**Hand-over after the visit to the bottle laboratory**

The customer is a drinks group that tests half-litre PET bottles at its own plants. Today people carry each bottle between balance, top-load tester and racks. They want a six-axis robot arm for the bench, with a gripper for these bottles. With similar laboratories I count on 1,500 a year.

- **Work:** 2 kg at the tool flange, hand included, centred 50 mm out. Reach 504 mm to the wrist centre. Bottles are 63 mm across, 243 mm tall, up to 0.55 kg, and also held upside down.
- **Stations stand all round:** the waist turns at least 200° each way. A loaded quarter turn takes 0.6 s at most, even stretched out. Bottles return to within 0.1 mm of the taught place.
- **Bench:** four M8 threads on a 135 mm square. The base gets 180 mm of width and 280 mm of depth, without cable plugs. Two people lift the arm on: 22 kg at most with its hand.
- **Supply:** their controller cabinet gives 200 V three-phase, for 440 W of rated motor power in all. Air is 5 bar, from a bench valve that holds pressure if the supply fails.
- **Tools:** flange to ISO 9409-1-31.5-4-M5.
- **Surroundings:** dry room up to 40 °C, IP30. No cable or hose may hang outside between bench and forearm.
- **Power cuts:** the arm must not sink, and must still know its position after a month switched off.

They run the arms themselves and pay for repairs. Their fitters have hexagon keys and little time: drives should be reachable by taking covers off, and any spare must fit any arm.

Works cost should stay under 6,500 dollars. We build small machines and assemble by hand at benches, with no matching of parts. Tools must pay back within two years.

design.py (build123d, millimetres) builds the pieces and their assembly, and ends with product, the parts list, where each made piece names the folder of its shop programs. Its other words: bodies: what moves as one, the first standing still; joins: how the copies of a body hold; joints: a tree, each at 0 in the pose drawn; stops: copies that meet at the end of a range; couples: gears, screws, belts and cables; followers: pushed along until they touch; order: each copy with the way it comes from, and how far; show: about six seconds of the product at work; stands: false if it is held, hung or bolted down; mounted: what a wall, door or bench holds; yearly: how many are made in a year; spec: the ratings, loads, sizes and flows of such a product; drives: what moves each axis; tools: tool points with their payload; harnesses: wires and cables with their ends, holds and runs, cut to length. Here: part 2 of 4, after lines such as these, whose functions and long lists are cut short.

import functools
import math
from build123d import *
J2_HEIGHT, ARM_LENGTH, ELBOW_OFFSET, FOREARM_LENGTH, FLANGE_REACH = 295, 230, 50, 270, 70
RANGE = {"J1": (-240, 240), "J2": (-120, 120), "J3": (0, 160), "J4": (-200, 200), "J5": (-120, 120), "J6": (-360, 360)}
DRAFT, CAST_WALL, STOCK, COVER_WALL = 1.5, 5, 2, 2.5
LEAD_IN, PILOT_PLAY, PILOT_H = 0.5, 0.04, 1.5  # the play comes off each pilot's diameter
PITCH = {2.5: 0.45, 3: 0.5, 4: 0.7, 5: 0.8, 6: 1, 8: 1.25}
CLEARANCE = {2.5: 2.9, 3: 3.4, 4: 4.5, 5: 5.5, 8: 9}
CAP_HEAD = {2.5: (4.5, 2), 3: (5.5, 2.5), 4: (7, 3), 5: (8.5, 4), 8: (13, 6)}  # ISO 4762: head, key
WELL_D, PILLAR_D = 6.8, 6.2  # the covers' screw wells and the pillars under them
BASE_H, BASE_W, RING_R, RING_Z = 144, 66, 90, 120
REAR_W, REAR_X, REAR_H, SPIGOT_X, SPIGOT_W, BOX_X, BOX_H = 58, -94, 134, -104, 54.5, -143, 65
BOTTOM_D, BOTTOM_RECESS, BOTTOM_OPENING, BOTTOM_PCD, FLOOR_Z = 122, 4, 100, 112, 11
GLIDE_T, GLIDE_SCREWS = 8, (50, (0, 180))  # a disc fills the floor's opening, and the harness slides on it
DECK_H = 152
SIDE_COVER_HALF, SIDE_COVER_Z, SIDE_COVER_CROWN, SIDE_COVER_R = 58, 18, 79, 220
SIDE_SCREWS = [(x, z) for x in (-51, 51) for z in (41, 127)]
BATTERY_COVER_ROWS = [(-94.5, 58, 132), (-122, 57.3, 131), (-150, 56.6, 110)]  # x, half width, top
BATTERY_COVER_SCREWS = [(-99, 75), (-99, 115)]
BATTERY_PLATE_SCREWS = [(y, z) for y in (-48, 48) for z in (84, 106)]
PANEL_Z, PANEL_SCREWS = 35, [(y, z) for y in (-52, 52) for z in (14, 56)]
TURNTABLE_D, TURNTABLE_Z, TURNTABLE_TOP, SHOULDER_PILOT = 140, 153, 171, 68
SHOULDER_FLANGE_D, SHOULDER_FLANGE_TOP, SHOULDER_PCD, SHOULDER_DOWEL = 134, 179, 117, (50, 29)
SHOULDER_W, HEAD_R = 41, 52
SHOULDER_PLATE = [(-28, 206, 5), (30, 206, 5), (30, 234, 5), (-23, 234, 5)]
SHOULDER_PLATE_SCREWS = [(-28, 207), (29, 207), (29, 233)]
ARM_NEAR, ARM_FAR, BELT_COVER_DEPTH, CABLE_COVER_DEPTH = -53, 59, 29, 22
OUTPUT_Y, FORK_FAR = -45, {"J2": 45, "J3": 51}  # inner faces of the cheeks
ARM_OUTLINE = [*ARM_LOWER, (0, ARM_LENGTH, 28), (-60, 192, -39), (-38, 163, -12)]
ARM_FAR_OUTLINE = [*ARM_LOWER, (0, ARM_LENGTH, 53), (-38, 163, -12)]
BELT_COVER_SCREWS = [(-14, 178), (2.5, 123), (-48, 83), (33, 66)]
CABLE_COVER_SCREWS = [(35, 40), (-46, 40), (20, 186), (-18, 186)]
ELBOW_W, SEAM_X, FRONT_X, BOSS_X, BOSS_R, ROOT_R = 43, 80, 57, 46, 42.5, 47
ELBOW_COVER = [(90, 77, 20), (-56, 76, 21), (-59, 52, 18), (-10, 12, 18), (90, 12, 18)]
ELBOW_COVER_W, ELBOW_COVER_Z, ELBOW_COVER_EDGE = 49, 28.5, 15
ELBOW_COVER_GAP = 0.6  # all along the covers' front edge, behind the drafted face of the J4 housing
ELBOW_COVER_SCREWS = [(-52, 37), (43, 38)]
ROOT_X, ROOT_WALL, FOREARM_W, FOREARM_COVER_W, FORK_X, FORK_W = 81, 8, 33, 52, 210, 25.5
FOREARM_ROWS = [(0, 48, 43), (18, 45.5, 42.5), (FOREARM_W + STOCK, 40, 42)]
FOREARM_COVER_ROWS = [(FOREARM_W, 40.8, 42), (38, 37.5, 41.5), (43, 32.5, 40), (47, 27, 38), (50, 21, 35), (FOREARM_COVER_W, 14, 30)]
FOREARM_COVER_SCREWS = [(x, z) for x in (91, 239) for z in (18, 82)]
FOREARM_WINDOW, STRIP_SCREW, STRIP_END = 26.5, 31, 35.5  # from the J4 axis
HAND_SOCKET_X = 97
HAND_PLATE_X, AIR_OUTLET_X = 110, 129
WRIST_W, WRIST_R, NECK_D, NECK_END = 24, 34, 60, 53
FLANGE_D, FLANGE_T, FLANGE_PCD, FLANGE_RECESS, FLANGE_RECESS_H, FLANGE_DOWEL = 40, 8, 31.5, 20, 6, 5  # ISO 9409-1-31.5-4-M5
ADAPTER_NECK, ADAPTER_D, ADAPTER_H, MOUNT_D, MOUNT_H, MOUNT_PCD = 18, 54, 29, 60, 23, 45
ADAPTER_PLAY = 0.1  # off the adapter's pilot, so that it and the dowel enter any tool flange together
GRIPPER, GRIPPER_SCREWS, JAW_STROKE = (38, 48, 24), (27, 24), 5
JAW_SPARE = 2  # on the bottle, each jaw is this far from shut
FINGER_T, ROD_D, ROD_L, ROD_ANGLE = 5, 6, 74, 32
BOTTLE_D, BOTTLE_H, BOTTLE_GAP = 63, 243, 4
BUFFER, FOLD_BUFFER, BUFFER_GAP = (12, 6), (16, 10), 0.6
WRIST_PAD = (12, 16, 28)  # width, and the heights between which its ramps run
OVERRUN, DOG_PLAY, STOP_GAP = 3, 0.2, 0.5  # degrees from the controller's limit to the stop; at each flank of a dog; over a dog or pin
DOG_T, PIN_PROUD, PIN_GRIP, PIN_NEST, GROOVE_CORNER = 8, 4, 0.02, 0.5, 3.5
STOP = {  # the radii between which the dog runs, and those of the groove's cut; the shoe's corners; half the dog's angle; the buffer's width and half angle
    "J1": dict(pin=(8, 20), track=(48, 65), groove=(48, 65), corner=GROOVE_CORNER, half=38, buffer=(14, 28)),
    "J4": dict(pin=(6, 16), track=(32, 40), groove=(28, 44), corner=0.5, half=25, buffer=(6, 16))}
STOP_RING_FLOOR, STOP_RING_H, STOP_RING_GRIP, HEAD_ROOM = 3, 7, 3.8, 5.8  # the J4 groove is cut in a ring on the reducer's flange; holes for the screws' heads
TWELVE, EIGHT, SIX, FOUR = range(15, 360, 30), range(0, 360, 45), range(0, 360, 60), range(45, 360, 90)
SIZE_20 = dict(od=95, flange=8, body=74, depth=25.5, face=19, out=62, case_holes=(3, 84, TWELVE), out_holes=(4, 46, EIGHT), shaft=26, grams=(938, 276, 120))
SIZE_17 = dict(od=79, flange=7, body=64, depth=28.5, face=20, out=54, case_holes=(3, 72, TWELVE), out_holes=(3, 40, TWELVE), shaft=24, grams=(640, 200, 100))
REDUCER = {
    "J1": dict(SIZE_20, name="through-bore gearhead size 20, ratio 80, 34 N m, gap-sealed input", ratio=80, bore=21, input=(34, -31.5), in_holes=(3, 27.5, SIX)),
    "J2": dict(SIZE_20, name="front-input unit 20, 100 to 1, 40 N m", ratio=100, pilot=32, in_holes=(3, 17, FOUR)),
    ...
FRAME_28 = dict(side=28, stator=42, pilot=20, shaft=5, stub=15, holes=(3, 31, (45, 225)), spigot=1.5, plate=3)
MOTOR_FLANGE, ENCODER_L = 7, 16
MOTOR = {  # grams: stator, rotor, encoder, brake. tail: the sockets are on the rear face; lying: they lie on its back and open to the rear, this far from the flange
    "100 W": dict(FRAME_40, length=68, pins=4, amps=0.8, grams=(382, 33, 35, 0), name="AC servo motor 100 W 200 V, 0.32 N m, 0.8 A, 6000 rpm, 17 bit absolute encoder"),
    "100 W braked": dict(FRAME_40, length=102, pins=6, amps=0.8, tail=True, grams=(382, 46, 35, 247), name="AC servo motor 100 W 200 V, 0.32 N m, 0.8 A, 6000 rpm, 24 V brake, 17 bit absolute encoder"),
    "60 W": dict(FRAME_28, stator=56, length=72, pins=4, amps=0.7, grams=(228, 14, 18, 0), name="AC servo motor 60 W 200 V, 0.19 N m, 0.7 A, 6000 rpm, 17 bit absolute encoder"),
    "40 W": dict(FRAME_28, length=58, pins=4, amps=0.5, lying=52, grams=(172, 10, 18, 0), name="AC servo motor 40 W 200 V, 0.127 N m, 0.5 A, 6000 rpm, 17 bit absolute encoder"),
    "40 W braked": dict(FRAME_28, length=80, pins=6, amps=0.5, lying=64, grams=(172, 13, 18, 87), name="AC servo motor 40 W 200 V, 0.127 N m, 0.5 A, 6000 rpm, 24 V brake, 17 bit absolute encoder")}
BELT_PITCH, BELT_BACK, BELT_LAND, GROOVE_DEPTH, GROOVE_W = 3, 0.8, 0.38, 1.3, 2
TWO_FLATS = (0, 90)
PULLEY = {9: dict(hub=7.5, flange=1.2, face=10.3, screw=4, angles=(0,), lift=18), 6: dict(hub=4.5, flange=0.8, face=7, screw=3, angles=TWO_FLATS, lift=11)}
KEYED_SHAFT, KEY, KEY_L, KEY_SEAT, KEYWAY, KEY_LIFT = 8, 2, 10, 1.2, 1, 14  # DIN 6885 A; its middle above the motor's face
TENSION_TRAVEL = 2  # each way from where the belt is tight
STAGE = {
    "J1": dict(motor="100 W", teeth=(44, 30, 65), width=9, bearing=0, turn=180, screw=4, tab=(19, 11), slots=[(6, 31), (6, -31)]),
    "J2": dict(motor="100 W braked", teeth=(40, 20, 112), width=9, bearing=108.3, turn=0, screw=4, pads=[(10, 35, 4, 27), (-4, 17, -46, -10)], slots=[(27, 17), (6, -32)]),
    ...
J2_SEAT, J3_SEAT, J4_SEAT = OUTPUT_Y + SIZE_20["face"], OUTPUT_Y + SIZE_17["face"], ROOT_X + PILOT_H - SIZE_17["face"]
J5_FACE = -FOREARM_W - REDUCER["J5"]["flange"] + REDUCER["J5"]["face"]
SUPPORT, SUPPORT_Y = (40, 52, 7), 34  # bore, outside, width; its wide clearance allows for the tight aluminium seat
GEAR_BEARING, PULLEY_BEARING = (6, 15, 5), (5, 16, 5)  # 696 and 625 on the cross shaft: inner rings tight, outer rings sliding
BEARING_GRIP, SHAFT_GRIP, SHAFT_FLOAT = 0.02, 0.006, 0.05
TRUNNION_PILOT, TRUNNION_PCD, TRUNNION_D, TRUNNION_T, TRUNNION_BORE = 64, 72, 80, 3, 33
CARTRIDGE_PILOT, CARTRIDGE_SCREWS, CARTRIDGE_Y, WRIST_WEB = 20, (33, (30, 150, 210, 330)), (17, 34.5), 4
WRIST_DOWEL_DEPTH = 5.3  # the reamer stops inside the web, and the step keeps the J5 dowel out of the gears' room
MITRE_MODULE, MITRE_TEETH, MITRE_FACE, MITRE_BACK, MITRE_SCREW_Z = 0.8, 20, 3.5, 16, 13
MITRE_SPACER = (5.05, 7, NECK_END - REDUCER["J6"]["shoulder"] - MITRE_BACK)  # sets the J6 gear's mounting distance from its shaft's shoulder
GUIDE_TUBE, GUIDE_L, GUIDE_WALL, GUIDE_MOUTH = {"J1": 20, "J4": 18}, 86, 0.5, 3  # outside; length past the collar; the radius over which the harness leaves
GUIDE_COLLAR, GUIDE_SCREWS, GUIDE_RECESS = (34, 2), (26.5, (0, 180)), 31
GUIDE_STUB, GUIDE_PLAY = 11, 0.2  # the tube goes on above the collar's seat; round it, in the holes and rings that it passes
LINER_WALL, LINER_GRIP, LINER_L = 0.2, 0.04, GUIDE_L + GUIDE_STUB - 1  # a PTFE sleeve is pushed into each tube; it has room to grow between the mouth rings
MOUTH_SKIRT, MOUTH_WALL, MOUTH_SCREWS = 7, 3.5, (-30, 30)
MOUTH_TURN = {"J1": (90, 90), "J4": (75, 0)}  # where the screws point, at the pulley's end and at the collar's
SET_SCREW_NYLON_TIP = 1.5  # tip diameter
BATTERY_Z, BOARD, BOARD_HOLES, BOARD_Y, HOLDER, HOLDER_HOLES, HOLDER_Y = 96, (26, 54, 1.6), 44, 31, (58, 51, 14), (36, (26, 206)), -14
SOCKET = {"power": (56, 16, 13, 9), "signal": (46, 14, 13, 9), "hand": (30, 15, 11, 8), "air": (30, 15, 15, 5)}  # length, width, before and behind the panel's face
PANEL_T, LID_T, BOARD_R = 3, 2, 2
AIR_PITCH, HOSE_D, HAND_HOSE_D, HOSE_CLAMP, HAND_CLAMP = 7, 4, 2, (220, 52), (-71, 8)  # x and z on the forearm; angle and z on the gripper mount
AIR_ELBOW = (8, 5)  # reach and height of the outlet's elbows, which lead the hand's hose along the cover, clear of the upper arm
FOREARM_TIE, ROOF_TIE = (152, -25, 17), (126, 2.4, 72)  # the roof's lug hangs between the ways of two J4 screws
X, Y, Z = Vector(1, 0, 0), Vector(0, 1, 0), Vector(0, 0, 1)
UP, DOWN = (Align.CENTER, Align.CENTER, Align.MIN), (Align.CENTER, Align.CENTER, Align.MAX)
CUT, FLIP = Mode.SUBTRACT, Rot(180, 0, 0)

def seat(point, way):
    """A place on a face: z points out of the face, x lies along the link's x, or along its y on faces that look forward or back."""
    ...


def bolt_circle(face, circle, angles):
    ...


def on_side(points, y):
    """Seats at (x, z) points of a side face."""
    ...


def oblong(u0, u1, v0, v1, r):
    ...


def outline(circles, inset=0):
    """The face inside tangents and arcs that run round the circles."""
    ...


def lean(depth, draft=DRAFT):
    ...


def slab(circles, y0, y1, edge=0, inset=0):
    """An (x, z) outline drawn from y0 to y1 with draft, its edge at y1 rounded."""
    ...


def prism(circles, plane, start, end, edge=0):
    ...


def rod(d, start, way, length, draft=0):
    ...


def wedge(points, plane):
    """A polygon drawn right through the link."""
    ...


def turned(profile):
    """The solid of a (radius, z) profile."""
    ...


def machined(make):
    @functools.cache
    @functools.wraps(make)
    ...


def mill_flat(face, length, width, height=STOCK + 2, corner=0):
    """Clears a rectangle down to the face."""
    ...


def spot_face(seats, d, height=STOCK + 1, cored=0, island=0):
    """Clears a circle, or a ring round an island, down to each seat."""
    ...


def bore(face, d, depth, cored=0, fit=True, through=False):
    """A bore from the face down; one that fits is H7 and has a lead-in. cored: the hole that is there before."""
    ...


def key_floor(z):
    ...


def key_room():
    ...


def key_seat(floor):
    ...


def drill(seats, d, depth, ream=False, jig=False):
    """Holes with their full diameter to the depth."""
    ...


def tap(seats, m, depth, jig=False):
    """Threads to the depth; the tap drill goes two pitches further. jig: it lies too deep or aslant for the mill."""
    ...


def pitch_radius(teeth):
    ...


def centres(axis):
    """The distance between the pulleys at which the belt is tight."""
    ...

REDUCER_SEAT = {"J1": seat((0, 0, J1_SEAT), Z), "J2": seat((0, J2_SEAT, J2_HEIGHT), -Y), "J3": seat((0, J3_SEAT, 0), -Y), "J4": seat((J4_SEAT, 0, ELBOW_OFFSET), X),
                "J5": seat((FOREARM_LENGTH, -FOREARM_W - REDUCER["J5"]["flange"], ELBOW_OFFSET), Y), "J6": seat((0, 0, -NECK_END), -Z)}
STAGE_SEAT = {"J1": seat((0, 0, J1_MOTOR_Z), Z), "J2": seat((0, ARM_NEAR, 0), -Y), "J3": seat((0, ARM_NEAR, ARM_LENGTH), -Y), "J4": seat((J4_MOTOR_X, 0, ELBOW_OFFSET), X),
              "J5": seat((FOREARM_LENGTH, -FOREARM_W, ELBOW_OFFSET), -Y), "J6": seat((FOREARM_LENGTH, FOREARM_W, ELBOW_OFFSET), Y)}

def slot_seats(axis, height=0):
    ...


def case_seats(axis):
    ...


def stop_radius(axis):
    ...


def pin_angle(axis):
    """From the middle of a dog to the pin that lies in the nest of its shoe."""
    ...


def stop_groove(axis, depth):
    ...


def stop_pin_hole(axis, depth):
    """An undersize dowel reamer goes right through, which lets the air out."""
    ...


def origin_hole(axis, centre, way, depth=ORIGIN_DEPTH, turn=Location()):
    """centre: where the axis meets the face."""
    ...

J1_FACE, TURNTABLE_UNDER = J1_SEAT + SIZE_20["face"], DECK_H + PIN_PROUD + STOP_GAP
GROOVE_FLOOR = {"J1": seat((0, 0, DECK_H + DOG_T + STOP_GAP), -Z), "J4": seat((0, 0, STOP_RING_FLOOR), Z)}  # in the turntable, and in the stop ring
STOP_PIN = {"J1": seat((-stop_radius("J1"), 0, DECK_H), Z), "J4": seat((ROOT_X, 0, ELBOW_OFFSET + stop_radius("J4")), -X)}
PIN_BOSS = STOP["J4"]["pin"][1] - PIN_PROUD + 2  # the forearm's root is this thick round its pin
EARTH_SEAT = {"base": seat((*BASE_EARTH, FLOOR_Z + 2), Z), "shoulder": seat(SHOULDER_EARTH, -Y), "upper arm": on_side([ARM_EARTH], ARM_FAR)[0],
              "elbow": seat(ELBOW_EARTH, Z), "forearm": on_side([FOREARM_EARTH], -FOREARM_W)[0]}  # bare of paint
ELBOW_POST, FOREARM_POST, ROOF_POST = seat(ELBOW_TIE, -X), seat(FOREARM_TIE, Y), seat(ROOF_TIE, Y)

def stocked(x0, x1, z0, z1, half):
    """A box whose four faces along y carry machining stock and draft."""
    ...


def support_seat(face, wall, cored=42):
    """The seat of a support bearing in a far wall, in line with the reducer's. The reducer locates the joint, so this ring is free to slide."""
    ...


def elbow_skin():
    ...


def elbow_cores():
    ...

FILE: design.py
@machined
def make_elbow():
    with BuildPart() as elbow:
        add(elbow_skin())
        add(elbow_cores(), mode=CUT)
        front = seat((SEAM_X, 0, ELBOW_OFFSET), X)
        mill_flat(front, 100, 104)
        for axis, face, depth, land in (("J4", front, SEAM_X - J4_SEAT, J4_SEAT - BOSS_X + 3), ("J3", seat((0, -ELBOW_W, 0), -Y), ELBOW_W + J3_SEAT, 11)):
            bore(face, REDUCER[axis]["od"] + 1, depth, cored=60, fit=False)
            bore(REDUCER_SEAT[axis], REDUCER[axis]["body"], land, cored=60, through=True)
            tap(case_seats(axis), 3, 8)
        support_seat(seat((0, ELBOW_W, 0), Y), ELBOW_W - SUPPORT_Y + 2)
        origin_hole("J3", (0, ELBOW_W, 0), Y)
        origin_hole("J4", front.position, X, SEAM_X - FRONT_X + 1)
        for way in (-1, 1):
            tap(on_side(ELBOW_COVER_SCREWS, way * ELBOW_W), 3, 7)
        legs = [s * FLIP for s in slot_seats("J4", FRAME_28["plate"])]
        for leg in legs:
            mill_flat(leg, 40, 16)
        tap(legs, 3, 7.5, jig=True)
        spot_face([EARTH_SEAT["elbow"]], 13)
        tap([EARTH_SEAT["elbow"]], 4, 8.5, jig=True)
        mill_flat(ELBOW_POST, 24, 16)
        tap([ELBOW_POST], 3, 8, jig=True)
    return elbow.part


def forearm_loft(rows, inset=0):
    """The near side's outlines, lofted; they begin behind the root."""
    circles = lambda half, nose: [(FOREARM_LENGTH, ELBOW_OFFSET, nose), (60, ELBOW_OFFSET + half - 6, 6), (60, ELBOW_OFFSET - half + 6, 6)]
    return Solid.make_loft([(Plane.XZ.offset(y) * outline(circles(half, nose), inset)).outer_wire() for y, half, nose in rows])


@functools.cache
def forearm_skin():
    with BuildPart() as skin:
        add(forearm_loft(FOREARM_ROWS))
        mirror(about=Plane.XZ)
        add(stocked(ROOT_X, 400, -20, 120, FOREARM_W + 3), mode=Mode.INTERSECT)
    return skin.part


@functools.cache
def forearm_cores():
    with BuildPart() as core:
        inside = ROOT_X + ROOT_WALL + STOCK
        add(prism([(inside + 6, 16, 6), (FORK_X - 12, 17.5, 6), (FORK_X - 12, 82.5, 6), (inside + 6, 84, 6)], Plane.XZ, -FORK_W - 1, FORK_W + 1, 5.5))
        add(prism(oblong(inside, FORK_X - 6, ELBOW_OFFSET - FOREARM_WINDOW, ELBOW_OFFSET + FOREARM_WINDOW, 5), Plane.XZ, -FOREARM_W - 20, FOREARM_W + 20))  # side windows
        add(STOP_PIN["J4"] * prism([(0, 0, 7), (0, -8, 8)], Plane.XY, -PIN_BOSS, 0), mode=CUT)
        add(FOREARM_POST * prism([(0, 0, 5.5), (0, 9, 6.5)], Plane.XY, -3, 0), mode=CUT)  # a pad and a lug for the harness clamps
        add(ROOF_POST * prism([(0, 0, 4), (0, -20, 5)], Plane.XY, -2 * ROOF_TIE[1], 0), mode=CUT)
        add(prism(oblong(FORK_X, FOREARM_LENGTH + 65, -FORK_W, FORK_W, 2), Plane.XY, -15, 115))  # the fork
        add(rod(45, (FORK_X - 15, 0, ELBOW_OFFSET), X, 30))  # the driver's way to the J4 screws
        add(rod(SUPPORT[1] - 2 * STOCK, (FOREARM_LENGTH, -FOREARM_W - 15, ELBOW_OFFSET), Y, 2 * FOREARM_W + 30))
    return [core.part]


def strip_seats(x, way):
    """The two screws of a plate that bridges a side window of the forearm."""
    return on_side([(x, ELBOW_OFFSET + v) for v in (-STRIP_SCREW, STRIP_SCREW)], way * FOREARM_W)


FORK_PLATE_SEATS = [seat((FORK_X, 0, ELBOW_OFFSET), X) * Rot(0, 0, a) * Pos(27.5, 0) for a in (55, 235)]


@machined
def make_forearm():
    m, circle, angles = REDUCER["J4"]["out_holes"]
    with BuildPart() as forearm:
        add(forearm_skin())
        add(forearm_cores(), mode=CUT)
        root = seat((ROOT_X, 0, ELBOW_OFFSET), -X)
        for way, axis in ((-1, "J5"), (1, "J6")):
            mill_flat(seat((196, way * FOREARM_W, ELBOW_OFFSET), Y * way), 246, 104)
            mill_flat(seat((ROOT_X + ROOT_WALL + 7, 0, ELBOW_OFFSET), Y * way), 14, 2 * FOREARM_WINDOW, height=FOREARM_W, corner=5)  # seat of the J4 screws
            tap(slot_seats(axis), 3, 9.5)
            tap(on_side(FOREARM_COVER_SCREWS, way * FOREARM_W) + strip_seats(AIR_OUTLET_X if way > 0 else HAND_PLATE_X, way), 3, 8.5)
        bore(STAGE_SEAT["J5"], REDUCER["J5"]["body"], FOREARM_W - FORK_W, cored=SUPPORT[1] - 2 * STOCK, through=True)
        support_seat(STAGE_SEAT["J6"], FOREARM_W - FORK_W, SUPPORT[1] - 2 * STOCK)
        origin_hole("J5", STAGE_SEAT["J6"].position, Y, FOREARM_W - FORK_W + 1)
        tap([EARTH_SEAT["forearm"]], 4, 8.5)
        tap(on_side([HOSE_CLAMP], FOREARM_W), 3, 8.5)
        tap(on_side([FOREARM_TIE[::2]], -FOREARM_W), 3, 9.5)
        tap([ROOF_POST], 3, 6, jig=True)
        tap([s * Pos(0, 0, REDUCER["J5"]["flange"]) * FLIP for s in case_seats("J5")], 3, 8.5)
        mill_flat(root, 80, 104)
        bore(root, REDUCER["J4"]["out"], PILOT_H)
        bore(root * Pos(0, 0, -PILOT_H), GUIDE_RECESS, 1.5, fit=False)
        tap(bolt_circle(root * Pos(0, 0, -PILOT_H - 1.5), *GUIDE_SCREWS), 3, ROOT_WALL - 1.5)
        bore(root * Pos(0, 0, -PILOT_H - 1.5), GUIDE_TUBE["J4"] + GUIDE_PLAY, ROOT_WALL - 2, fit=False, through=True)
        stop_pin_hole("J4", PIN_BOSS)
        origin_hole("J4", root.position, -X)
        drill(bolt_circle(root * Pos(0, 0, -PILOT_H), circle, angles), CLEARANCE[m], ROOT_WALL)
        tap(FORK_PLATE_SEATS, 3, 7, jig=True)
    return forearm.part


@functools.cache
def wrist_housing_skin():
    with BuildPart() as skin:
        add(seat((0, 0, 0), Y) * Rot(0, 0, -90) * turned([(0, -32), (WRIST_R - lean(32), -32), (WRIST_R, 0), (WRIST_R - lean(32), 32), (0, 32)]))
        add(rod(NECK_D, (0, 0, -8), -Z, NECK_END))
        add(stocked(-60, 60, -NECK_END, 60, WRIST_W + STOCK), mode=Mode.INTERSECT)
    return skin.part


@functools.cache
def wrist_housing_cores():
    with BuildPart() as core:
        inside = J5_FACE + WRIST_WEB + STOCK
        add(seat((0, 0, 0), Y) * turned([(0, inside), (24, inside), (27, inside + 3), (27, 13), (24, 16), (CARTRIDGE_PILOT / 2 - STOCK, 16), (CARTRIDGE_PILOT / 2 - STOCK - 0.5, 45), (0, 45)]))
        add(turned([(0, -15), (9.5, -15), (9.5, -24), (18, -33), (18, -NECK_END - 25), (0, -NECK_END - 25)]))
    return [core.part]


@machined
def make_wrist_housing():
    tilt, roll = REDUCER["J5"], REDUCER["J6"]
    with BuildPart() as housing:
        add(wrist_housing_skin())
        add(wrist_housing_cores(), mode=CUT)
        near, far, web = seat((0, -WRIST_W, 0), -Y), seat((0, WRIST_W, 0), Y), seat((0, J5_FACE, 0), -Y)
        for way in (-1, 1):
            mill_flat(seat((0, way * WRIST_W, -10), Y * way), 78, 100)
        bore(near, tilt["body"] + 2, WRIST_W + J5_FACE, fit=False)
        drill(bolt_circle(web, *tilt["out_holes"][1:]), CLEARANCE[4], WRIST_WEB + STOCK + 0.5)
        drill([s * FLIP for s in bolt_circle(web * FLIP, *tilt["out_dowel"][1:])], tilt["out_dowel"][0], WRIST_DOWEL_DEPTH, ream=True)
        bore(far, CARTRIDGE_PILOT, 8, cored=CARTRIDGE_PILOT - 5, through=True)
        inside = seat((0, J5_FACE + WRIST_WEB, 0), Y)
        spot_face(bolt_circle(inside, *tilt["out_holes"][1:]), CAP_HEAD[4][0] + 0.5, WRIST_W - inside.position.Y)  # the screws come in through the far wall, where the cartridge covers their holes
        drill([inside * Pos(0, 0, STOCK)], tilt["pilot"], WRIST_WEB + STOCK + 1, ream=True)
        tap(bolt_circle(far, *CARTRIDGE_SCREWS), 3, 9)
        origin_hole("J5", far.position, Y, turn=Rot(0, 90, 0))
        mill_flat(REDUCER_SEAT["J6"], 70, 64)
        bore(REDUCER_SEAT["J6"], roll["body"], roll["depth"] + 1, cored=30)
        tap(case_seats("J6"), 3, 8)
    return housing.part


# ======== Moulded covers. A form gives the outside, or the solid that lies inset from it.

def rimmed(circles, rim, top, edge, inset, start=0):
    """A slab from the rim to the top; once inset, it runs 1 past the rim, which it leaves open."""
    way, past = math.copysign(1, top - rim), bool(inset)
    return slab(circles, rim - way * past, top - way * inset, max(edge - inset, 0), start + inset - lean(past))


def belt_cover_form(inset=0):
    return rimmed(ARM_OUTLINE, ARM_NEAR, ARM_NEAR - BELT_COVER_DEPTH, 5, inset, lean(ARM_NEAR))


def cable_cover_form(inset=0):
    return rimmed(ARM_FAR_OUTLINE, ARM_FAR, ARM_FAR + CABLE_COVER_DEPTH, 5, inset, lean(ARM_FAR))


def elbow_cover_form(inset=0):
    """The near half; its front is bevelled down to the casting."""
    bevel = [(FRONT_X - 23, -ELBOW_COVER_W - 3 + inset), (FRONT_X + 10, -ELBOW_COVER_W + 6 + inset), (FRONT_X + 10 + inset, 5), (150, 5), (150, -70)]
    return rimmed(ELBOW_COVER, -0.1, -ELBOW_COVER_W, ELBOW_COVER_EDGE, inset).cut(wedge(bevel, Plane.XY))


def forearm_cover_form(inset=0):
    """The near cover; at its root it slopes in to the elbow's width."""
    root = [(0, -20), (ROOT_X - 0.3 + inset, -20), (ROOT_X + 0.3 + inset, -ELBOW_W - 2 + inset), (ROOT_X + 80, -FOREARM_COVER_W - 5 + inset), (0, -70)]
    rim = FOREARM_W - bool(inset)
    depth = (FOREARM_COVER_W - inset - rim) / (FOREARM_COVER_W - FOREARM_W)
    return forearm_loft([(rim + (y - FOREARM_W) * depth, half, nose) for y, half, nose in FOREARM_COVER_ROWS], inset).cut(wedge(root, Plane.XY))


def base_cover_form(inset=0):
    flat = rimmed(oblong(-SIDE_COVER_HALF, SIDE_COVER_HALF, SIDE_COVER_Z, DECK_H, 5), -BASE_W, -SIDE_COVER_CROWN - 5, 0, inset)
    crowned = (flat & rod(2 * (SIDE_COVER_R - inset), (0, SIDE_COVER_R - SIDE_COVER_CROWN, 0), Z, 200)).solid()
    return crowned.fillet(3.5 - inset, crowned.faces().sort_by(Axis.Y)[0].edges())


def battery_cover_form(inset=0):
    """It is drawn off toward the rear, and cut open below."""
    (front, w0, h0), (knee, w1, h1), (back, w2, h2) = BATTERY_COVER_ROWS
    rows = [(front + bool(inset), w0, h0 - inset), (knee + inset / 3, w1, h1 - inset), (back + inset, w2, h2 - inset / 2)]
    solid = Solid.make_loft([(Plane.YZ.offset(x) * outline(oblong(inset - w, w - inset, 40, h, 5 - inset))).outer_wire() for x, w, h in rows], ruled=True)
    return solid.fillet(3.5 - inset, solid.edges().group_by(Axis.X)[0])


def screw_well(head):
    """The hole in a pillar and the well for the screw's head."""
    return turned([(0, 0), (1.7, 0), (1.7 + lean(head, 0.6), head), (WELL_D / 2, head), (WELL_D / 2 + lean(20), head + 20), (0, head + 20)])


def cover_shell(form, seats, head, openings=(), ribs=()):
    """A shell with a pillar down to each screw's seat; the heads lie at that height over the seats."""
    r = WELL_D / 2 + 1.6
    pillar = [(PILLAR_D / 2, 0), (PILLAR_D / 2 + lean(head, 0.7), head - 2), (r, head - 2)] if head > 4 else [(r, 0)]
    post, within = turned([(0, 0), *pillar, (r + lean(22), head + 20), (0, head + 20)]), form(COVER_WALL / 2)
    with BuildPart() as cover:
        add(form())
        add(form(COVER_WALL), mode=CUT)
        for place in seats:
            add((place * post) & within)
        for rib in ribs:
            add(rib & within)
        add([place * screw_well(head) for place in seats], mode=CUT)
        for opening in openings:
            add(opening, mode=CUT)
    return cover.part


COVER_SEATS = {"belt": (on_side(BELT_COVER_SCREWS, ARM_NEAR), 25.5), "cable": (on_side(CABLE_COVER_SCREWS, ARM_FAR), 19), "elbow": (on_side(ELBOW_COVER_SCREWS, -ELBOW_W), 2.5),
               "forearm": (on_side(FOREARM_COVER_SCREWS, -FOREARM_W), 2.5), "base": (on_side(SIDE_SCREWS, -BASE_W), 2.5)}


def make_belt_cover():
    return cover_shell(belt_cover_form, *COVER_SEATS["belt"])


def make_cable_cover():
    return cover_shell(cable_cover_form, *COVER_SEATS["cable"])


def make_base_cover():
    return cover_shell(base_cover_form, *COVER_SEATS["base"])


def elbow_cover_openings():
    below = wedge([(5, ELBOW_COVER_Z - 1.5), (-55, ELBOW_COVER_Z + 0.1), (-55, -20), (5, -20)], Plane.YZ)
    ahead = wedge([*((FRONT_X - 1 - ELBOW_COVER_GAP + lean(y), y) for y in (0, -55)), (200, -55), (200, 0)], Plane.XY)
    casting = slab([(-60, 0, 1.5), (0, 0, 1.5), (0, ELBOW_COVER_Z + 6, 1.5), (-53, ELBOW_COVER_Z + 8, -0.5), (-60, ELBOW_COVER_Z + 12, 1.5)], 1, -ELBOW_W - 0.5)
    return below, ahead, casting


@functools.cache
def make_elbow_cover_near():
    lip = slab(oblong(-52, FRONT_X, ELBOW_COVER_Z - 3, ELBOW_COVER_Z + 2, 1), -ELBOW_COVER_W, -ELBOW_W - 0.8)  # closes the slit beside the casting
    return cover_shell(elbow_cover_form, *COVER_SEATS["elbow"], elbow_cover_openings(), [lip])


def make_elbow_cover_far():
    return mirror(make_elbow_cover_near(), Plane.XZ)


def socket_window(x):
    return slab(oblong(x - 9, x + 9, ELBOW_OFFSET - 16.5, ELBOW_OFFSET + 16.5, 2.5), -FOREARM_COVER_W - 2, -FOREARM_W - 7)


def forearm_cover(window, ribs=(), holes=()):
    webs = [slab(oblong(x - 1.3, x + 1.3, *sorted((z, z + math.copysign(12, z - ELBOW_OFFSET))), 1), -FOREARM_COVER_W, -FOREARM_W - 0.5) for x, z in FOREARM_COVER_SCREWS]  # tie the pillars to the wall
    return cover_shell(forearm_cover_form, *COVER_SEATS["forearm"], [socket_window(window), *holes], [*webs, *ribs])


def make_forearm_cover_near():
    return forearm_cover(HAND_SOCKET_X)


def make_forearm_cover_far():
    """The screw of the hose clamp goes through a pillar into the casting"""
    depth = FOREARM_COVER_W - FOREARM_W
    pillar = rod(PILLAR_D + 1.5, (HOSE_CLAMP[0], -FOREARM_COVER_W, HOSE_CLAMP[1]), Y, depth, 1)
    hole = rod(CLEARANCE[3], (HOSE_CLAMP[0], -FOREARM_COVER_W, HOSE_CLAMP[1]), Y, depth, -0.6)
    return mirror(forearm_cover(AIR_OUTLET_X, [pillar], [hole]), Plane.XZ)


def battery_cover_opening():
    return wedge([(-80, BOX_H - 1.1), (-160, BOX_H - 0.1), (-160, 0), (-80, 0)], Plane.XZ)


@functools.cache
def battery_cover_moulding():
    with BuildPart() as cover:
        add(battery_cover_form())
        add(battery_cover_form(3), mode=CUT)
        add(battery_cover_opening(), mode=CUT)
    return cover.part


BATTERY_COVER_SEATS = [s for way in (-1, 1) for s in on_side(BATTERY_COVER_SCREWS, way * REAR_W)]


@machined
def make_battery_cover():
    with BuildPart() as cover:
        add(battery_cover_moulding())
        drill(BATTERY_COVER_SEATS, CLEARANCE[3], 4)
    return cover.part


def dust_ring_profile():
    """Closes the elbow round the J3 output; its skirt presses into the bore."""
    r, hole = (REDUCER["J3"]["od"] + 1.6) / 2, REDUCER["J3"]["out"] / 2 + 0.7
    return [(hole, 0), (r, 0), (r, 3), (r - 0.5, 6), (r - 1.8, 6), (r - 2, 2), (hole + 0.1, 2)]


def make_dust_ring():
    with BuildPart() as ring:
        add(turned(dust_ring_profile()))
    return ring.part


# ======== Turned pieces. Steps are (diameter, z at its far end), from the first z upward; bores likewise. Two more sizes round a step's ends.

def stepped(z, steps, inside=False):
    """The (radius, z) line of a row of steps, with a lead-in on every outer corner."""
    line, way = [], -1 if inside else 1
    for k, (d, end, *rounds) in enumerate(steps):
        before, after = steps[k - 1][0] if k else None, steps[k + 1][0] if k + 1 < len(steps) else None
        for level, other, run, radius in zip((z, end), (before, after), (1, -1), rounds or (0, 0)):
            rise = math.inf if other is None else way * (d - other) / 2
            c = radius or (min(LEAD_IN if d > 12 else 0.3, (end - z) / 3, rise / 3) if d and rise > 0.1 else 0)
            taper = 0.3 * (0 < rise <= 0.1)  # up to a bearing's seat
            line += [(d / 2 - way * c, level), (d / 2, level + run * c)][::run] if c else [(d / 2, level + run * taper)]
        z = end
    return line


def rounding(p, q):
    """The radius of the quarter round between two points of such a line; 0 for a straight or a lead-in."""
    size = round(min(abs(q[0] - p[0]), abs(q[1] - p[1])), 3)
    return size if size > LEAD_IN else 0


def pilot(d):
    return d - PILOT_PLAY


def hollow_pulley_steps(axis):
    unit, stage = REDUCER[axis], STAGE[axis]
    face, tips, (end_d, end_z) = stage["width"] + 1, 2 * (pitch_radius(stage["teeth"][0]) - BELT_LAND), unit["input"]
    floor = round((STAGE_SEAT[axis].inverse() * REDUCER_SEAT[axis] * Pos(0, 0, end_z)).position.Z - PULLEY[stage["width"]]["lift"] + face / 2, 1)
    heads = [(end_d, 1.5)] if axis == "J1" else []
    return 0, [(round(tips, 2), face), (round(tips + 4), floor + 2.5)], [*heads, (unit["bore"], floor), (end_d + 0.02, floor + 2.5)]


TRUNNION_L = ARM_FAR - SUPPORT_Y

SPACER_Y = (CARTRIDGE_Y[0] + GEAR_BEARING[2], CARTRIDGE_Y[1] - PULLEY_BEARING[2])
TURNED = {  # first z, outer steps, bores
    "turntable": (TURNTABLE_Z, [(TURNTABLE_D, TURNTABLE_TOP), (pilot(SHOULDER_PILOT), TURNTABLE_TOP + 2.5)],
                  [(TURNTABLE_D - 9, TURNTABLE_UNDER), (SIZE_20["body"] + 4, J1_FACE - PILOT_H), (SIZE_20["out"], J1_FACE), (GUIDE_RECESS, J1_FACE + 1.5),
                   (GUIDE_TUBE["J1"] + GUIDE_PLAY, TURNTABLE_TOP + 1), (56, TURNTABLE_TOP + 2.5)]),
    "trunnion": (0, [(SUPPORT[0] + BEARING_GRIP, SUPPORT[2]), (SUPPORT[0] + 4, 10), (54, 17), (pilot(TRUNNION_PILOT), TRUNNION_L), (TRUNNION_D, TRUNNION_L + TRUNNION_T)],
                 [(TRUNNION_BORE, TRUNNION_L + TRUNNION_T, 2, 14)]),  # the harness leaves over a bell mouth
    "wrist_cartridge": (CARTRIDGE_Y[0], [(pilot(CARTRIDGE_PILOT), WRIST_W), (SUPPORT[0] + BEARING_GRIP, FOREARM_W), (SUPPORT[0] + 4, CARTRIDGE_Y[1])],
                        [(GEAR_BEARING[1], SPACER_Y[0]), (12, SPACER_Y[1] - SHAFT_FLOAT), (PULLEY_BEARING[1], CARTRIDGE_Y[1])]),
    "input_shaft": (-3, [(7.98, 0), (23, 3), (7.98, 32)], []),
    "cross_shaft": (7.5, [(4.99, MITRE_BACK), (8, CARTRIDGE_Y[0]), (GEAR_BEARING[0] + SHAFT_GRIP, SPACER_Y[0]), (5.95, SPACER_Y[1] - 0.5),
                          (PULLEY_BEARING[0] + SHAFT_GRIP, CARTRIDGE_Y[1]), (4.99, 48.3)], []),  # each bearing slides as far as its own seat
    "j1_pulley": hollow_pulley_steps("J1"), "j4_pulley": hollow_pulley_steps("J4"),
    "tool_flange": (-PILOT_H, [(pilot(12), 0), (FLANGE_D - 0.02, FLANGE_T)], [(0, FLANGE_T - FLANGE_RECESS_H), (FLANGE_RECESS, FLANGE_T)]),
    "hand_adapter": (-3, [(FLANGE_RECESS - ADAPTER_PLAY, 0), (FLANGE_D, ADAPTER_NECK), (ADAPTER_D, ADAPTER_H)], [(12, ADAPTER_H - 3), (18, ADAPTER_H)]),
    "gripper_mount": (-2, [(pilot(18), 0), (MOUNT_D, MOUNT_H)], [(12, MOUNT_H)]),
    **{axis.lower() + "_mouth_ring": (-GUIDE_MOUTH - 0.5, [(d + 2 * MOUTH_WALL, MOUTH_SKIRT)], [(d - 2 * (GUIDE_WALL + LINER_WALL), 0, GUIDE_MOUTH, 0), (d + GUIDE_PLAY / 2, MOUTH_SKIRT)])
       for axis, d in GUIDE_TUBE.items()},
    "j4_stop_ring": (0, [(SIZE_17["od"] + 0.7, STOP_RING_H)], [(SIZE_17["body"] + 0.1, STOP_RING_H)]),
    "finger_rod": (0, [(ROD_D, ROD_L)], [])}


def turned_lines(name):
    z, steps, bores = TURNED[name]
    return stepped(z, steps), stepped(z, bores or [(0, steps[-1][1])], inside=True)


def turned_blank(name):
    outer, inner = turned_lines(name)
    points = outer + inner[::-1]
    with BuildPart() as blank:
        with BuildSketch(Plane.XZ) as half:
            with BuildLine():
                for p, q in zip(points, points[1:] + points[:1]):
                    if rounding(p, q):
                        RadiusArc(p, q, -rounding(p, q))
                    else:
                        Line(p, q)
            make_face()
        revolve(half.sketch, Axis.Z)
    return blank.part


def level(z, way=1):
    return seat((0, 0, z), Z * way)


def screw_flats(d, z, length):
    for angle in TWO_FLATS:
        mill_flat(Rot(0, 0, angle) * seat((d / 2 - 0.5, 0, z), X), d + 12, length, height=1)


@machined
def make_turntable():
    m, circle, angles = SIZE_20["out_holes"]
    with BuildPart() as table:
        add(turned_blank("turntable"))
        drill(bolt_circle(level(TURNTABLE_TOP + 1), circle, angles), CLEARANCE[m], 10.5)
        tap(bolt_circle(level(TURNTABLE_TOP + 1), *GUIDE_SCREWS), 3, 5.5)
        tap(bolt_circle(level(TURNTABLE_TOP), SHOULDER_PCD, SIX), 5, 16.5)
        drill([level(TURNTABLE_TOP) * Pos(SHOULDER_DOWEL)], 4, 6, ream=True)
        origin_hole("J1", (0, 0, TURNTABLE_TOP), Z, TURNTABLE_TOP - TURNTABLE_UNDER + 1)
        stop_groove("J1", GROOVE_FLOOR["J1"].position.Z - TURNTABLE_UNDER)
    return table.part


def stop_ring_screws(face, raised):
    """Of the J4 reducer's screws, those that hold the raised half of the stop ring, or those whose heads stand in its floor."""
    _, circle, angles = SIZE_17["case_holes"]
    return bolt_circle(face, circle, [a for a in angles if (90 < a < 270) == raised])


@machined
def make_stop_ring():
    with BuildPart() as ring:
        add(turned_blank("j4_stop_ring"))
        stop_groove("J4", STOP_RING_H - STOP_RING_FLOOR)
        drill(stop_ring_screws(level(STOP_RING_H), False), HEAD_ROOM, STOP_RING_H + 1, jig=True)
        spot_face(stop_ring_screws(level(STOP_RING_GRIP), True), HEAD_ROOM, STOP_RING_H - STOP_RING_GRIP)
        drill(stop_ring_screws(level(STOP_RING_GRIP), True), CLEARANCE[3], STOP_RING_GRIP + 0.3)
    return ring.part


@machined
def make_trunnion():
    with BuildPart() as trunnion:
        add(turned_blank("trunnion"))
        drill(bolt_circle(level(TRUNNION_L + TRUNNION_T), TRUNNION_PCD, SIX), CLEARANCE[3], TRUNNION_T + 0.3)
    return trunnion.part


@machined
def make_wrist_cartridge():
    with BuildPart() as cartridge:
        add(turned_blank("wrist_cartridge"))
        drill(bolt_circle(level(CARTRIDGE_Y[1]), *CARTRIDGE_SCREWS), CLEARANCE[3], CARTRIDGE_Y[1] - WRIST_W + 0.5)
    return cartridge.part


@machined
def make_input_shaft():
    m, circle, angles = REDUCER["J2"]["in_holes"]
    with BuildPart() as shaft:
        add(turned_blank("input_shaft"))
        drill(bolt_circle(level(0, -1), circle, angles), CLEARANCE[m], 3.3)
        key_seat(key_floor(KEY_LIFT + OUTPUT_Y - ARM_NEAR - 1))
    return shaft.part


@machined
def make_cross_shaft():
    with BuildPart() as shaft:
        add(turned_blank("cross_shaft"))
        screw_flats(5, MITRE_SCREW_Z, 4.5)
        screw_flats(5, 37.5, 4.5)
    return shaft.part


def pulley_grooves(teeth):
    tips = pitch_radius(teeth) - BELT_LAND
    with BuildSketch() as grooves:
        with PolarLocations(tips - GROOVE_DEPTH + GROOVE_W, teeth):
            SlotOverall(2 * GROOVE_W, GROOVE_W)
    return grooves.sketch


@machined
def make_hollow_pulley(axis):
    name, (m, circle, angles) = axis.lower() + "_pulley", REDUCER[axis]["in_holes"]
    with BuildPart() as pulley:
        add(turned_blank(name))
        extrude(pulley_grooves(STAGE[axis]["teeth"][0]), amount=STAGE[axis]["width"] + 1, mode=CUT)
        drill(bolt_circle(level(0, -1), circle, angles), CLEARANCE[m], TURNED[name][2][-2][1] + 0.3)
    return pulley.part


FLANGE_FACE = level(FLANGE_T)


@machined
def make_tool_flange():
    m, circle, angles = REDUCER["J6"]["out_holes"]
    with BuildPart() as flange:
        add(turned_blank("tool_flange"))
        spot_face(bolt_circle(level(4.7), circle, angles), 6, FLANGE_T - 4.7)
        drill(bolt_circle(level(4.7), circle, angles), CLEARANCE[m], 5)
        tap(bolt_circle(FLANGE_FACE, FLANGE_PCD, FOUR), 5, FLANGE_T + 2)
        drill(bolt_circle(FLANGE_FACE, FLANGE_PCD, [0]), FLANGE_DOWEL, FLANGE_T + 1, ream=True)
    return flange.part


@machined
def make_hand_adapter():
    with BuildPart() as adapter:
        add(turned_blank("hand_adapter"))
        spot_face(bolt_circle(level(ADAPTER_H - 6), FLANGE_PCD, FOUR), 9.5, 6)
        drill(bolt_circle(level(ADAPTER_H - 6), FLANGE_PCD, FOUR), CLEARANCE[5], ADAPTER_H - 5.5)
        tap(bolt_circle(level(ADAPTER_H), MOUNT_PCD, range(0, 360, 90)), 4, 7.5)
        drill(bolt_circle(level(0, -1), FLANGE_PCD, [0]), FLANGE_DOWEL, 7, ream=True)
    return adapter.part


HAND_CLAMP_SEAT = Rot(0, 0, HAND_CLAMP[0]) * seat((MOUNT_D / 2, 0, HAND_CLAMP[1]), X)


@machined
def make_gripper_mount():
    with BuildPart() as mount:
        add(turned_blank("gripper_mount"))
        spot_face(bolt_circle(level(14), MOUNT_PCD, range(0, 360, 90)), 8, MOUNT_H - 14)
        drill(bolt_circle(level(14), MOUNT_PCD, range(0, 360, 90)), CLEARANCE[4], 14.5)
        tap([level(MOUNT_H) * p for p in GridLocations(*GRIPPER_SCREWS, 2, 2).locations], 4, 10)
        tap([HAND_CLAMP_SEAT], 3, 5, jig=True)
    return mount.part


@machined
def make_finger_rod():
    with BuildPart() as finger:
        add(turned_blank("finger_rod"))
        tap([level(0, -1)], 3, 9)
    return finger.part


def mouth_screws(axis, wall):
    return set_screw_seats(GUIDE_TUBE[axis] + 2 * wall, MOUTH_SKIRT / 2, MOUTH_SCREWS)


def mouth_places(axis):
    """The two rings on their tube."""
    first, second = MOUTH_TURN[axis]
    return [Rot(0, 0, first), Pos(0, 0, GUIDE_L + GUIDE_STUB) * Rot(0, 0, second) * FLIP]


@machined
def make_mouth_ring(axis):
    """The bush over which the harness leaves a guide tube"""
    with BuildPart() as ring:
        add(turned_blank(axis.lower() + "_mouth_ring"))
        tap(mouth_screws(axis, MOUTH_WALL), 3, MOUTH_WALL + 1.5, jig=True)
    return ring.part


@machined
def make_guide_tube(axis):
    """Drawn tube that keeps the harness off the spinning input shaft"""
    with BuildPart() as tube:
        Cylinder(GUIDE_TUBE[axis] / 2, GUIDE_L + GUIDE_STUB, align=UP)
        Hole(GUIDE_TUBE[axis] / 2 - GUIDE_WALL)
        drill([place * s for place in mouth_places(axis) for s in mouth_screws(axis, 0)], SET_SCREW_NYLON_TIP + 0.1, 2 * GUIDE_WALL)
    return tube.part


# ======== Plates, cut flat

def flat_points(face, seats):
    return [tuple((face.inverse() * s).position)[:2] for s in seats]


def plate(shape, thickness, holes=(), d=CLEARANCE[3]):
    with BuildPart() as blank:
        extrude(shape, amount=thickness, dir=Z)
        if holes:
            with Locations(*holes):
                Hole(d / 2)
    return blank.part


@machined
def make_motor_plate(axis):
    stage, motor = STAGE[axis], MOTOR[STAGE[axis]["motor"]]
    m, circle, angles = motor["holes"]
    with BuildSketch() as shape:
        RectangleRounded(motor["side"], motor["side"], 3)
        if "pads" in stage:
            add([outline(oblong(*pad, 3)) for pad in stage["pads"]])
        else:
            add([outline([(0, 0, stage["tab"][0]), (u, v, stage["tab"][1])]) for u, v in stage["slots"]])
        with Locations(*stage["slots"]):  # the belt is tightened along these
            SlotCenterToCenter(2 * TENSION_TRAVEL, CLEARANCE[stage["screw"]], rotation=stage["bearing"] - stage["turn"], mode=CUT)
        Circle(motor["pilot"] / 2 + 0.15, mode=CUT)
    with BuildPart() as carrier:
        add(plate(shape.sketch, motor["plate"]))
        drill(bolt_circle(level(motor["plate"]), circle, angles), CLEARANCE[m], motor["plate"] + 0.5)
    return carrier.part


def make_guide_collar(axis):
    """Laser-welded round its tube."""
    with BuildSketch() as shape:
        Circle(GUIDE_COLLAR[0] / 2)
        Circle(GUIDE_TUBE[axis] / 2 + GUIDE_PLAY / 4, mode=CUT)
    return plate(shape.sketch, GUIDE_COLLAR[1], bolt_circle(Pos(), *GUIDE_SCREWS))


def make_dog_shoe(axis):
    """Its back is bonded to the buffer. Its nose lies flat on the groove's end, and has a nest for the pin."""
    stop = STOP[axis]
    (inner, outer), nose = stop["track"], Rot(0, 0, stop["half"]) * Pos(0, GROOVE_CORNER)
    with BuildSketch() as shape:
        Circle(outer - DOG_PLAY)
        Circle(inner + DOG_PLAY, mode=CUT)
        Rectangle(outer, outer, rotation=stop["buffer"][1], align=Align.MIN, mode=Mode.INTERSECT)
        with Locations(nose):
            Rectangle(2 * outer, outer, align=(Align.CENTER, Align.MIN), mode=CUT)
        fillet(shape.vertices().sort_by(nose.y_axis)[-2:], stop["corner"])
        with PolarLocations(stop_radius(axis), 1, pin_angle(axis)):
            Circle(stop["pin"][0] / 2, mode=CUT)
    return plate(shape.sketch, DOG_T)


def make_dog_buffer(axis):
    """Narrower and lower than its shoes, so that it has room to bulge."""
    width, half = STOP[axis]["buffer"]
    with BuildPart() as buffer:
        with BuildSketch(Plane.XZ.rotated((0, 0, -half))):
            with Locations((stop_radius(axis), 0)):
                Trapezoid(width, DOG_T - STOP_GAP, 90 - DRAFT, align=(Align.CENTER, Align.MIN))
        revolve(axis=Axis.Z, revolution_arc=2 * half)
    return buffer.part


def make_wrist_pad():
    """The J5 axis is at the origin. The wrist's neck lands flat on a ramp at each end of its travel."""
    (width, low, high), tilt = WRIST_PAD, math.radians(RANGE["J5"][1] - 90)
    ramp = [((v * math.sin(tilt) + NECK_D / 2 + BUFFER_GAP) / -math.cos(tilt), v) for v in (low, high)] + [(FORK_X + LID_T - FOREARM_LENGTH, high)]
    with BuildSketch() as shape:
        Polygon(*ramp, *[(u, -v) for u, v in ramp[::-1]], align=None)
    return plate(shape.sketch, width)


BOTTOM, PANEL, BATTERY = seat((0, 0, BOTTOM_RECESS), -Z), seat((BOX_X, 0, PANEL_Z), -X), seat((SPIGOT_X, 0, BATTERY_Z), -X)
SHOULDER_SIDE, FORK_END = seat((0, -SHOULDER_W, 0), -Y), seat((FORK_X, 0, ELBOW_OFFSET), X)
HAND_PANEL, AIR_PANEL = seat((HAND_SOCKET_X, -FOREARM_W, ELBOW_OFFSET), -Y), seat((AIR_OUTLET_X, FOREARM_W, ELBOW_OFFSET), Y)
PANEL_SEATS, BATTERY_SEATS = [seat((BOX_X, y, z), -X) for y, z in PANEL_SCREWS], [seat((SPIGOT_X, y, z), -X) for y, z in BATTERY_PLATE_SCREWS]
UPRIGHT = Pos(0, 0, PANEL_T) * Rot(0, 0, 90)
POWER_AT, SIGNAL_AT, AIR_AT = Pos(-12, 12, PANEL_T), Pos(-12, -11, PANEL_T), Pos(35, 0) * UPRIGHT


def socket_screws(kind, place):
    return bolt_circle(place, SOCKET[kind][0] + 9, (0, 180))


def socket_opening(kind, place):
    length, width, _, _ = SOCKET[kind]
    add(place * prism(oblong(-length / 2 - 0.2, length / 2 + 0.2, -width / 2 - 0.2, width / 2 + 0.2, 2), Plane.XY, -PANEL_T, 0), mode=CUT)
    tap(socket_screws(kind, place), 3, PANEL_T + 1.5)


def make_bottom_plate():
    with BuildSketch() as shape:
        Circle(BOTTOM_D / 2)
    return plate(shape.sketch, LID_T, bolt_circle(Pos(), BOTTOM_PCD, FOUR) + bolt_circle(Pos(), *GLIDE_SCREWS))


@machined
def make_glide_disc():
    with BuildPart() as disc:
        Cylinder(BOTTOM_OPENING / 2 - 1, GLIDE_T, align=UP)
        tap(bolt_circle(level(GLIDE_T), *GLIDE_SCREWS), 3, GLIDE_T + 1.5)
    return disc.part


@machined
def make_connector_panel():
    with BuildPart() as panel:
        add(plate(outline(oblong(-REAR_W + 1, REAR_W - 1, -28, 31, 3)), PANEL_T, flat_points(PANEL, PANEL_SEATS)))
        for kind, place in (("power", POWER_AT), ("signal", SIGNAL_AT), ("air", AIR_AT)):
            socket_opening(kind, place)
    return panel.part


BOARD_POSTS = bolt_circle(Pos(BOARD_Y, 0, PANEL_T), BOARD_HOLES, (90, 270))
HOLDER_SCREWS = bolt_circle(Pos(HOLDER_Y, 0, PANEL_T), *HOLDER_HOLES)


@machined
def make_battery_plate():
    with BuildPart() as carrier:
        add(plate(outline(oblong(-52.5, 52.5, -27, 27, 3)), PANEL_T, flat_points(BATTERY, BATTERY_SEATS)))
        tap(BOARD_POSTS + HOLDER_SCREWS, 3, PANEL_T + 1.5)
    return carrier.part


def make_shoulder_plate():
    return plate(outline(SHOULDER_PLATE), LID_T, SHOULDER_PLATE_SCREWS)


def make_fork_plate():
    return plate(outline(oblong(-23.2, 23.2, -28, 28, 3)), LID_T, flat_points(FORK_END, FORK_PLATE_SEATS))


@machined
def make_socket_plate():
    u = HAND_PLATE_X - HAND_SOCKET_X
    with BuildSketch() as shape:
        add([outline(oblong(-11.5, u + 6, -25, 25, 3)), outline(oblong(u - 8, u + 6, -STRIP_END, STRIP_END, 3))])
    with BuildPart() as panel:
        add(plate(shape.sketch, PANEL_T, flat_points(HAND_PANEL, strip_seats(HAND_PLATE_X, -1))))
        socket_opening("hand", UPRIGHT)
    return panel.part


@machined
def make_air_plate():
    with BuildPart() as panel:
        add(plate(outline(oblong(-10.5, 10.5, -STRIP_END, STRIP_END, 3)), PANEL_T, flat_points(AIR_PANEL, strip_seats(AIR_OUTLET_X, 1))))
        socket_opening("air", UPRIGHT)
    return panel.part


RODS = bolt_circle(Pos(), BOTTLE_D + ROD_D, (90 - ROD_ANGLE, 90 + ROD_ANGLE))
AIR_ELBOWS = seat((0, -AIR_ELBOW[0], SOCKET["air"][2] + AIR_ELBOW[1]), -Y)
JAW_SCREWS = [Pos(0, y + JAW_SPARE) for y in (7, 15)]


@machined
def make_finger_plate():
    x, y, _ = RODS[0].position
    with BuildPart() as finger:
        add(plate(outline([(-4, 4.5 + JAW_SPARE, 3), (4, 4.5 + JAW_SPARE, 3), (x + 4, y, 5), (-x - 4, y, 5)]), FINGER_T))
        drill([Pos(0, 0, FINGER_T) * p for p in RODS + JAW_SCREWS], CLEARANCE[3], FINGER_T + 0.5)
    return finger.part


def make_battery_board():
    return plate(outline(oblong(-BOARD[0] / 2, BOARD[0] / 2, -BOARD[1] / 2, BOARD[1] / 2, BOARD_R)), BOARD[2], bolt_circle(Pos(), BOARD_HOLES, (90, 270)), 3.2)


# ======== Bought units

THREAD_DEPTH = {"out_holes": 6.5, "out_dowel": 5, "in_holes": 6, "holes": 6}


def unit_holes(unit, which, face):
    m, circle, angles = unit[which]
    return bolt_circle(face, circle, angles), m, THREAD_DEPTH[which]


def plain_threads(seats, m, depth):
    add([s * Pos(0, 0, -depth) * Solid.make_cylinder(m / 2, depth) for s in seats], mode=CUT)


def threads(seats, m, depth, male=False):
    return [{"male": male, "d": m, "pitch": PITCH[m], "from": tuple(s.position), "to": tuple((s * Pos(0, 0, -depth)).position)} for s in seats]


def input_face(unit):
    return level(unit["input"][1], -1) if "input" in unit else level(unit["face"] + 1)


def shaft_flats(d, start, length):
    add([Rot(0, 0, angle) * Solid.make_box(1, d, length, Plane((d / 2 - 0.5, -d / 2, start))) for angle in TWO_FLATS], mode=CUT)


def make_reducer_housing(axis):
    unit = REDUCER[axis]
    top, steps = unit["face"] - (1 if "stub" in unit else 4), [(unit["body"] - 0.02, 0)] if unit["depth"] else []
    with BuildPart() as case:
        add(turned([(0, -unit["depth"]), *stepped(-unit["depth"], [*steps, (unit["od"], unit["flange"]), (unit.get("nose", unit["body"]) - 0.02, top)]), (0, top)]))
        if "flats" in unit:
            Box(100, unit["flats"], 100, mode=Mode.INTERSECT)
        add(rod(unit["out"] + 0.6, (0, 0, 2), Z, 30), mode=CUT)  # the output turns in here on its crossed rollers
        add(rod(unit["shaft"] + 0.6, (0, 0, -unit["depth"] + (3 if axis in ("J2", "J3") else 0)), Z, 60), mode=CUT)
        if "shoulder" in unit:
            add(rod(MITRE_SPACER[1] + 0.6, (0, 0, -unit["shoulder"]), Z, 6.2), mode=CUT)
        if not unit["depth"]:
            Cylinder(9, 2.6, mode=CUT)  # room for the pulley's hub
        add([s * Solid.make_cylinder(1.75, unit["flange"]) for s in bolt_circle(Pos(), *unit["case_holes"][1:])], mode=CUT)
    return case.part


def make_reducer_output(axis):
    unit = REDUCER[axis]
    spigot = unit.get("pilot", 0)
    steps = [(unit["out"] - 0.02, unit["face"]), *([(spigot - 0.02, unit["face"] + PILOT_H)] if spigot > 0 else [])]
    with BuildPart() as disc:
        add(turned([(0, 2.2), *stepped(2.2, steps), (0, steps[-1][1])]))
        add(rod(unit["shaft"] + 0.1, (0, 0, 0), Z, 5.2 if "stub" in unit else 40), mode=CUT)
        if spigot < 0:
            add(rod(-spigot, (0, 0, unit["face"]), -Z, PILOT_H + 0.5), mode=CUT)
        plain_threads(*unit_holes(unit, "out_holes", level(unit["face"])))
        if "out_dowel" in unit:
            seats, d, depth = unit_holes(unit, "out_dowel", level(unit["face"]))
            add(rod(d, seats[0].position, -Z, depth), mode=CUT)
    return disc.part


def make_wave_generator(axis):
    unit = REDUCER[axis]
    with BuildPart() as shaft:
        if "stub" in unit:
            add(turned([(0, -unit["stub"]), *stepped(-unit["stub"], [(unit["shaft"] - 0.01, 5)]), (0, 5)]))
            shaft_flats(unit["shaft"], -unit["stub"], 13)
            if "shoulder" in unit:
                add(rod(MITRE_SPACER[1], (0, 0, -unit["shoulder"]), Z, 6))
        else:
            end_d, end_z = unit.get("input", (0, 3.2 - unit["depth"]))
            add(rod(unit["shaft"], (0, 0, end_z), Z, unit["face"] + 1 - end_z))
            if end_d:
                add(rod(end_d, (0, 0, end_z), Z, -unit["depth"] - 0.4 - end_z))
                Hole(unit["bore"] / 2)
            else:
                add(rod(8, (0, 0, unit["face"] + 1), -Z, 4), mode=CUT)
            plain_threads(*unit_holes(unit, "in_holes", input_face(unit)))
    return shaft.part


def motor_sockets(kind):
    """The mouths of the power and the encoder socket."""
    motor = MOTOR[kind]
    if motor.get("tail"):
        return [seat((0, v, -motor["length"] - 5), -Z) for v in (-8, 8)]
    if "lying" in motor:
        return [seat((u, motor["side"] / 2 + 3.5, -motor["lying"]), -Z) for u in (-5.7, 8.3)]
    return [seat((0, motor["side"] / 2 + 5, z), Y) for z in (5 - motor["stator"], ENCODER_L - 5 - motor["length"])]


def socket_carrier(kind, k):
    """The section of the motor on which a socket stands."""
    motor, behind_flange = MOTOR[kind], -motor_sockets(kind)[k].position.Z
    return "Motor" if behind_flange <= motor["stator"] else "Brake" if behind_flange <= motor["length"] - ENCODER_L else "Encoder"


def motor_section(motor, start, end, corner):
    with BuildSketch(Plane.XY.offset(-start)) as section:
        Rectangle(motor["side"], motor["side"])
        chamfer(section.vertices(), corner)
    extrude(section.sketch, amount=start - end)


def add_sockets(kind, section):
    for k, (mouth, half) in enumerate(zip(motor_sockets(kind), (MOTOR[kind]["pins"] + 1.2, 4.6))):
        if socket_carrier(kind, k) == section:
            add(mouth * prism(oblong(-half - 1, half + 1, -3.9, 3.9, 0.5), Plane.XY, -5.5, 0))
            add(mouth * prism(oblong(-half, half, -2.9, 2.9, 0.2), Plane.XY, -4.7, 0), mode=CUT)


def make_motor(kind):
    motor = MOTOR[kind]
    with BuildPart() as case:
        motor_section(motor, 0, MOTOR_FLANGE, 1.5)
        motor_section(motor, MOTOR_FLANGE, motor["stator"], motor["side"] / 8)
        Cylinder(motor["pilot"] / 2, motor["spigot"], align=UP)
        Hole(motor["shaft"] / 2 + 0.05)
        add_sockets(kind, "Motor")
        plain_threads(*unit_holes(motor, "holes", Pos()))
    return case.part


def make_brake(kind):
    motor = MOTOR[kind]
    with BuildPart() as brake:
        motor_section(motor, motor["stator"], motor["length"] - ENCODER_L, motor["side"] / 6)
        Hole(motor["shaft"] / 2 + 0.05, motor["length"])
        add_sockets(kind, "Brake")
    return brake.part


def make_encoder(kind):
    motor = MOTOR[kind]
    with BuildPart() as encoder:
        motor_section(motor, motor["length"] - ENCODER_L, motor["length"], motor["side"] / 5)
        add(rod(motor["shaft"] + 0.1, (0, 0, ENCODER_L - motor["length"]), -Z, ENCODER_L / 2 + 0.1), mode=CUT)
        add_sockets(kind, "Encoder")
    return encoder.part


def make_rotor(kind):
    motor = MOTOR[kind]
    with BuildPart() as shaft:
        tail = ENCODER_L / 2 - motor["length"]
        add(turned([(0, tail), *stepped(tail, [(motor["shaft"] - 0.01, motor["stub"])]), (0, motor["stub"])]))
        if motor["shaft"] == KEYED_SHAFT:
            add(key_floor(KEY_LIFT) * key_room(), mode=CUT)
        else:
            shaft_flats(motor["shaft"], motor["spigot"] + 0.5, motor["stub"])
    return shaft.part


def hub_d(teeth, width):
    return 14 if width == 6 else 5 + teeth / 2


def set_screw_seats(outside, z, angles=TWO_FLATS):
    return [Rot(0, 0, angle) * seat((outside / 2, 0, z), X) for angle in angles]


def make_pulley(teeth, width, shaft, outer):
    """It has one flange, at its outer end or beside its hub. A stage has one of each, so its belt is guided both ways and slides on over no flange."""
    size, r = PULLEY[width], pitch_radius(teeth)
    start = size["hub"] + size["flange"]
    with BuildPart() as pulley:
        with BuildSketch(Plane.XY.offset(start)):
            Circle(r - BELT_LAND)
            add(pulley_grooves(teeth), mode=CUT)
        extrude(amount=size["face"])
        with Locations((0, 0, start + size["face"] if outer else size["hub"])):
            Cylinder(r + 1.8, size["flange"], align=UP)
        Cylinder(hub_d(teeth, width) / 2, start, align=UP)
        Hole(shaft / 2)
        if shaft == KEYED_SHAFT:
            Box(KEY, shaft / 2 + KEYWAY, 60, align=(Align.CENTER, Align.MIN, Align.CENTER), mode=CUT)
        plain_threads(set_screw_seats(hub_d(teeth, width) + 1, size["hub"] / 2, size["angles"]), size["screw"], hub_d(teeth, width) / 2 - 1.2)
    return pulley.part


def make_key():
    with BuildPart() as key:
        add(key_room())
    return key.part


def belt_lean(axis):
    r1, r2 = map(pitch_radius, STAGE[axis]["teeth"][:2])
    return r1, r2, math.asin((r1 - r2) / centres(axis))
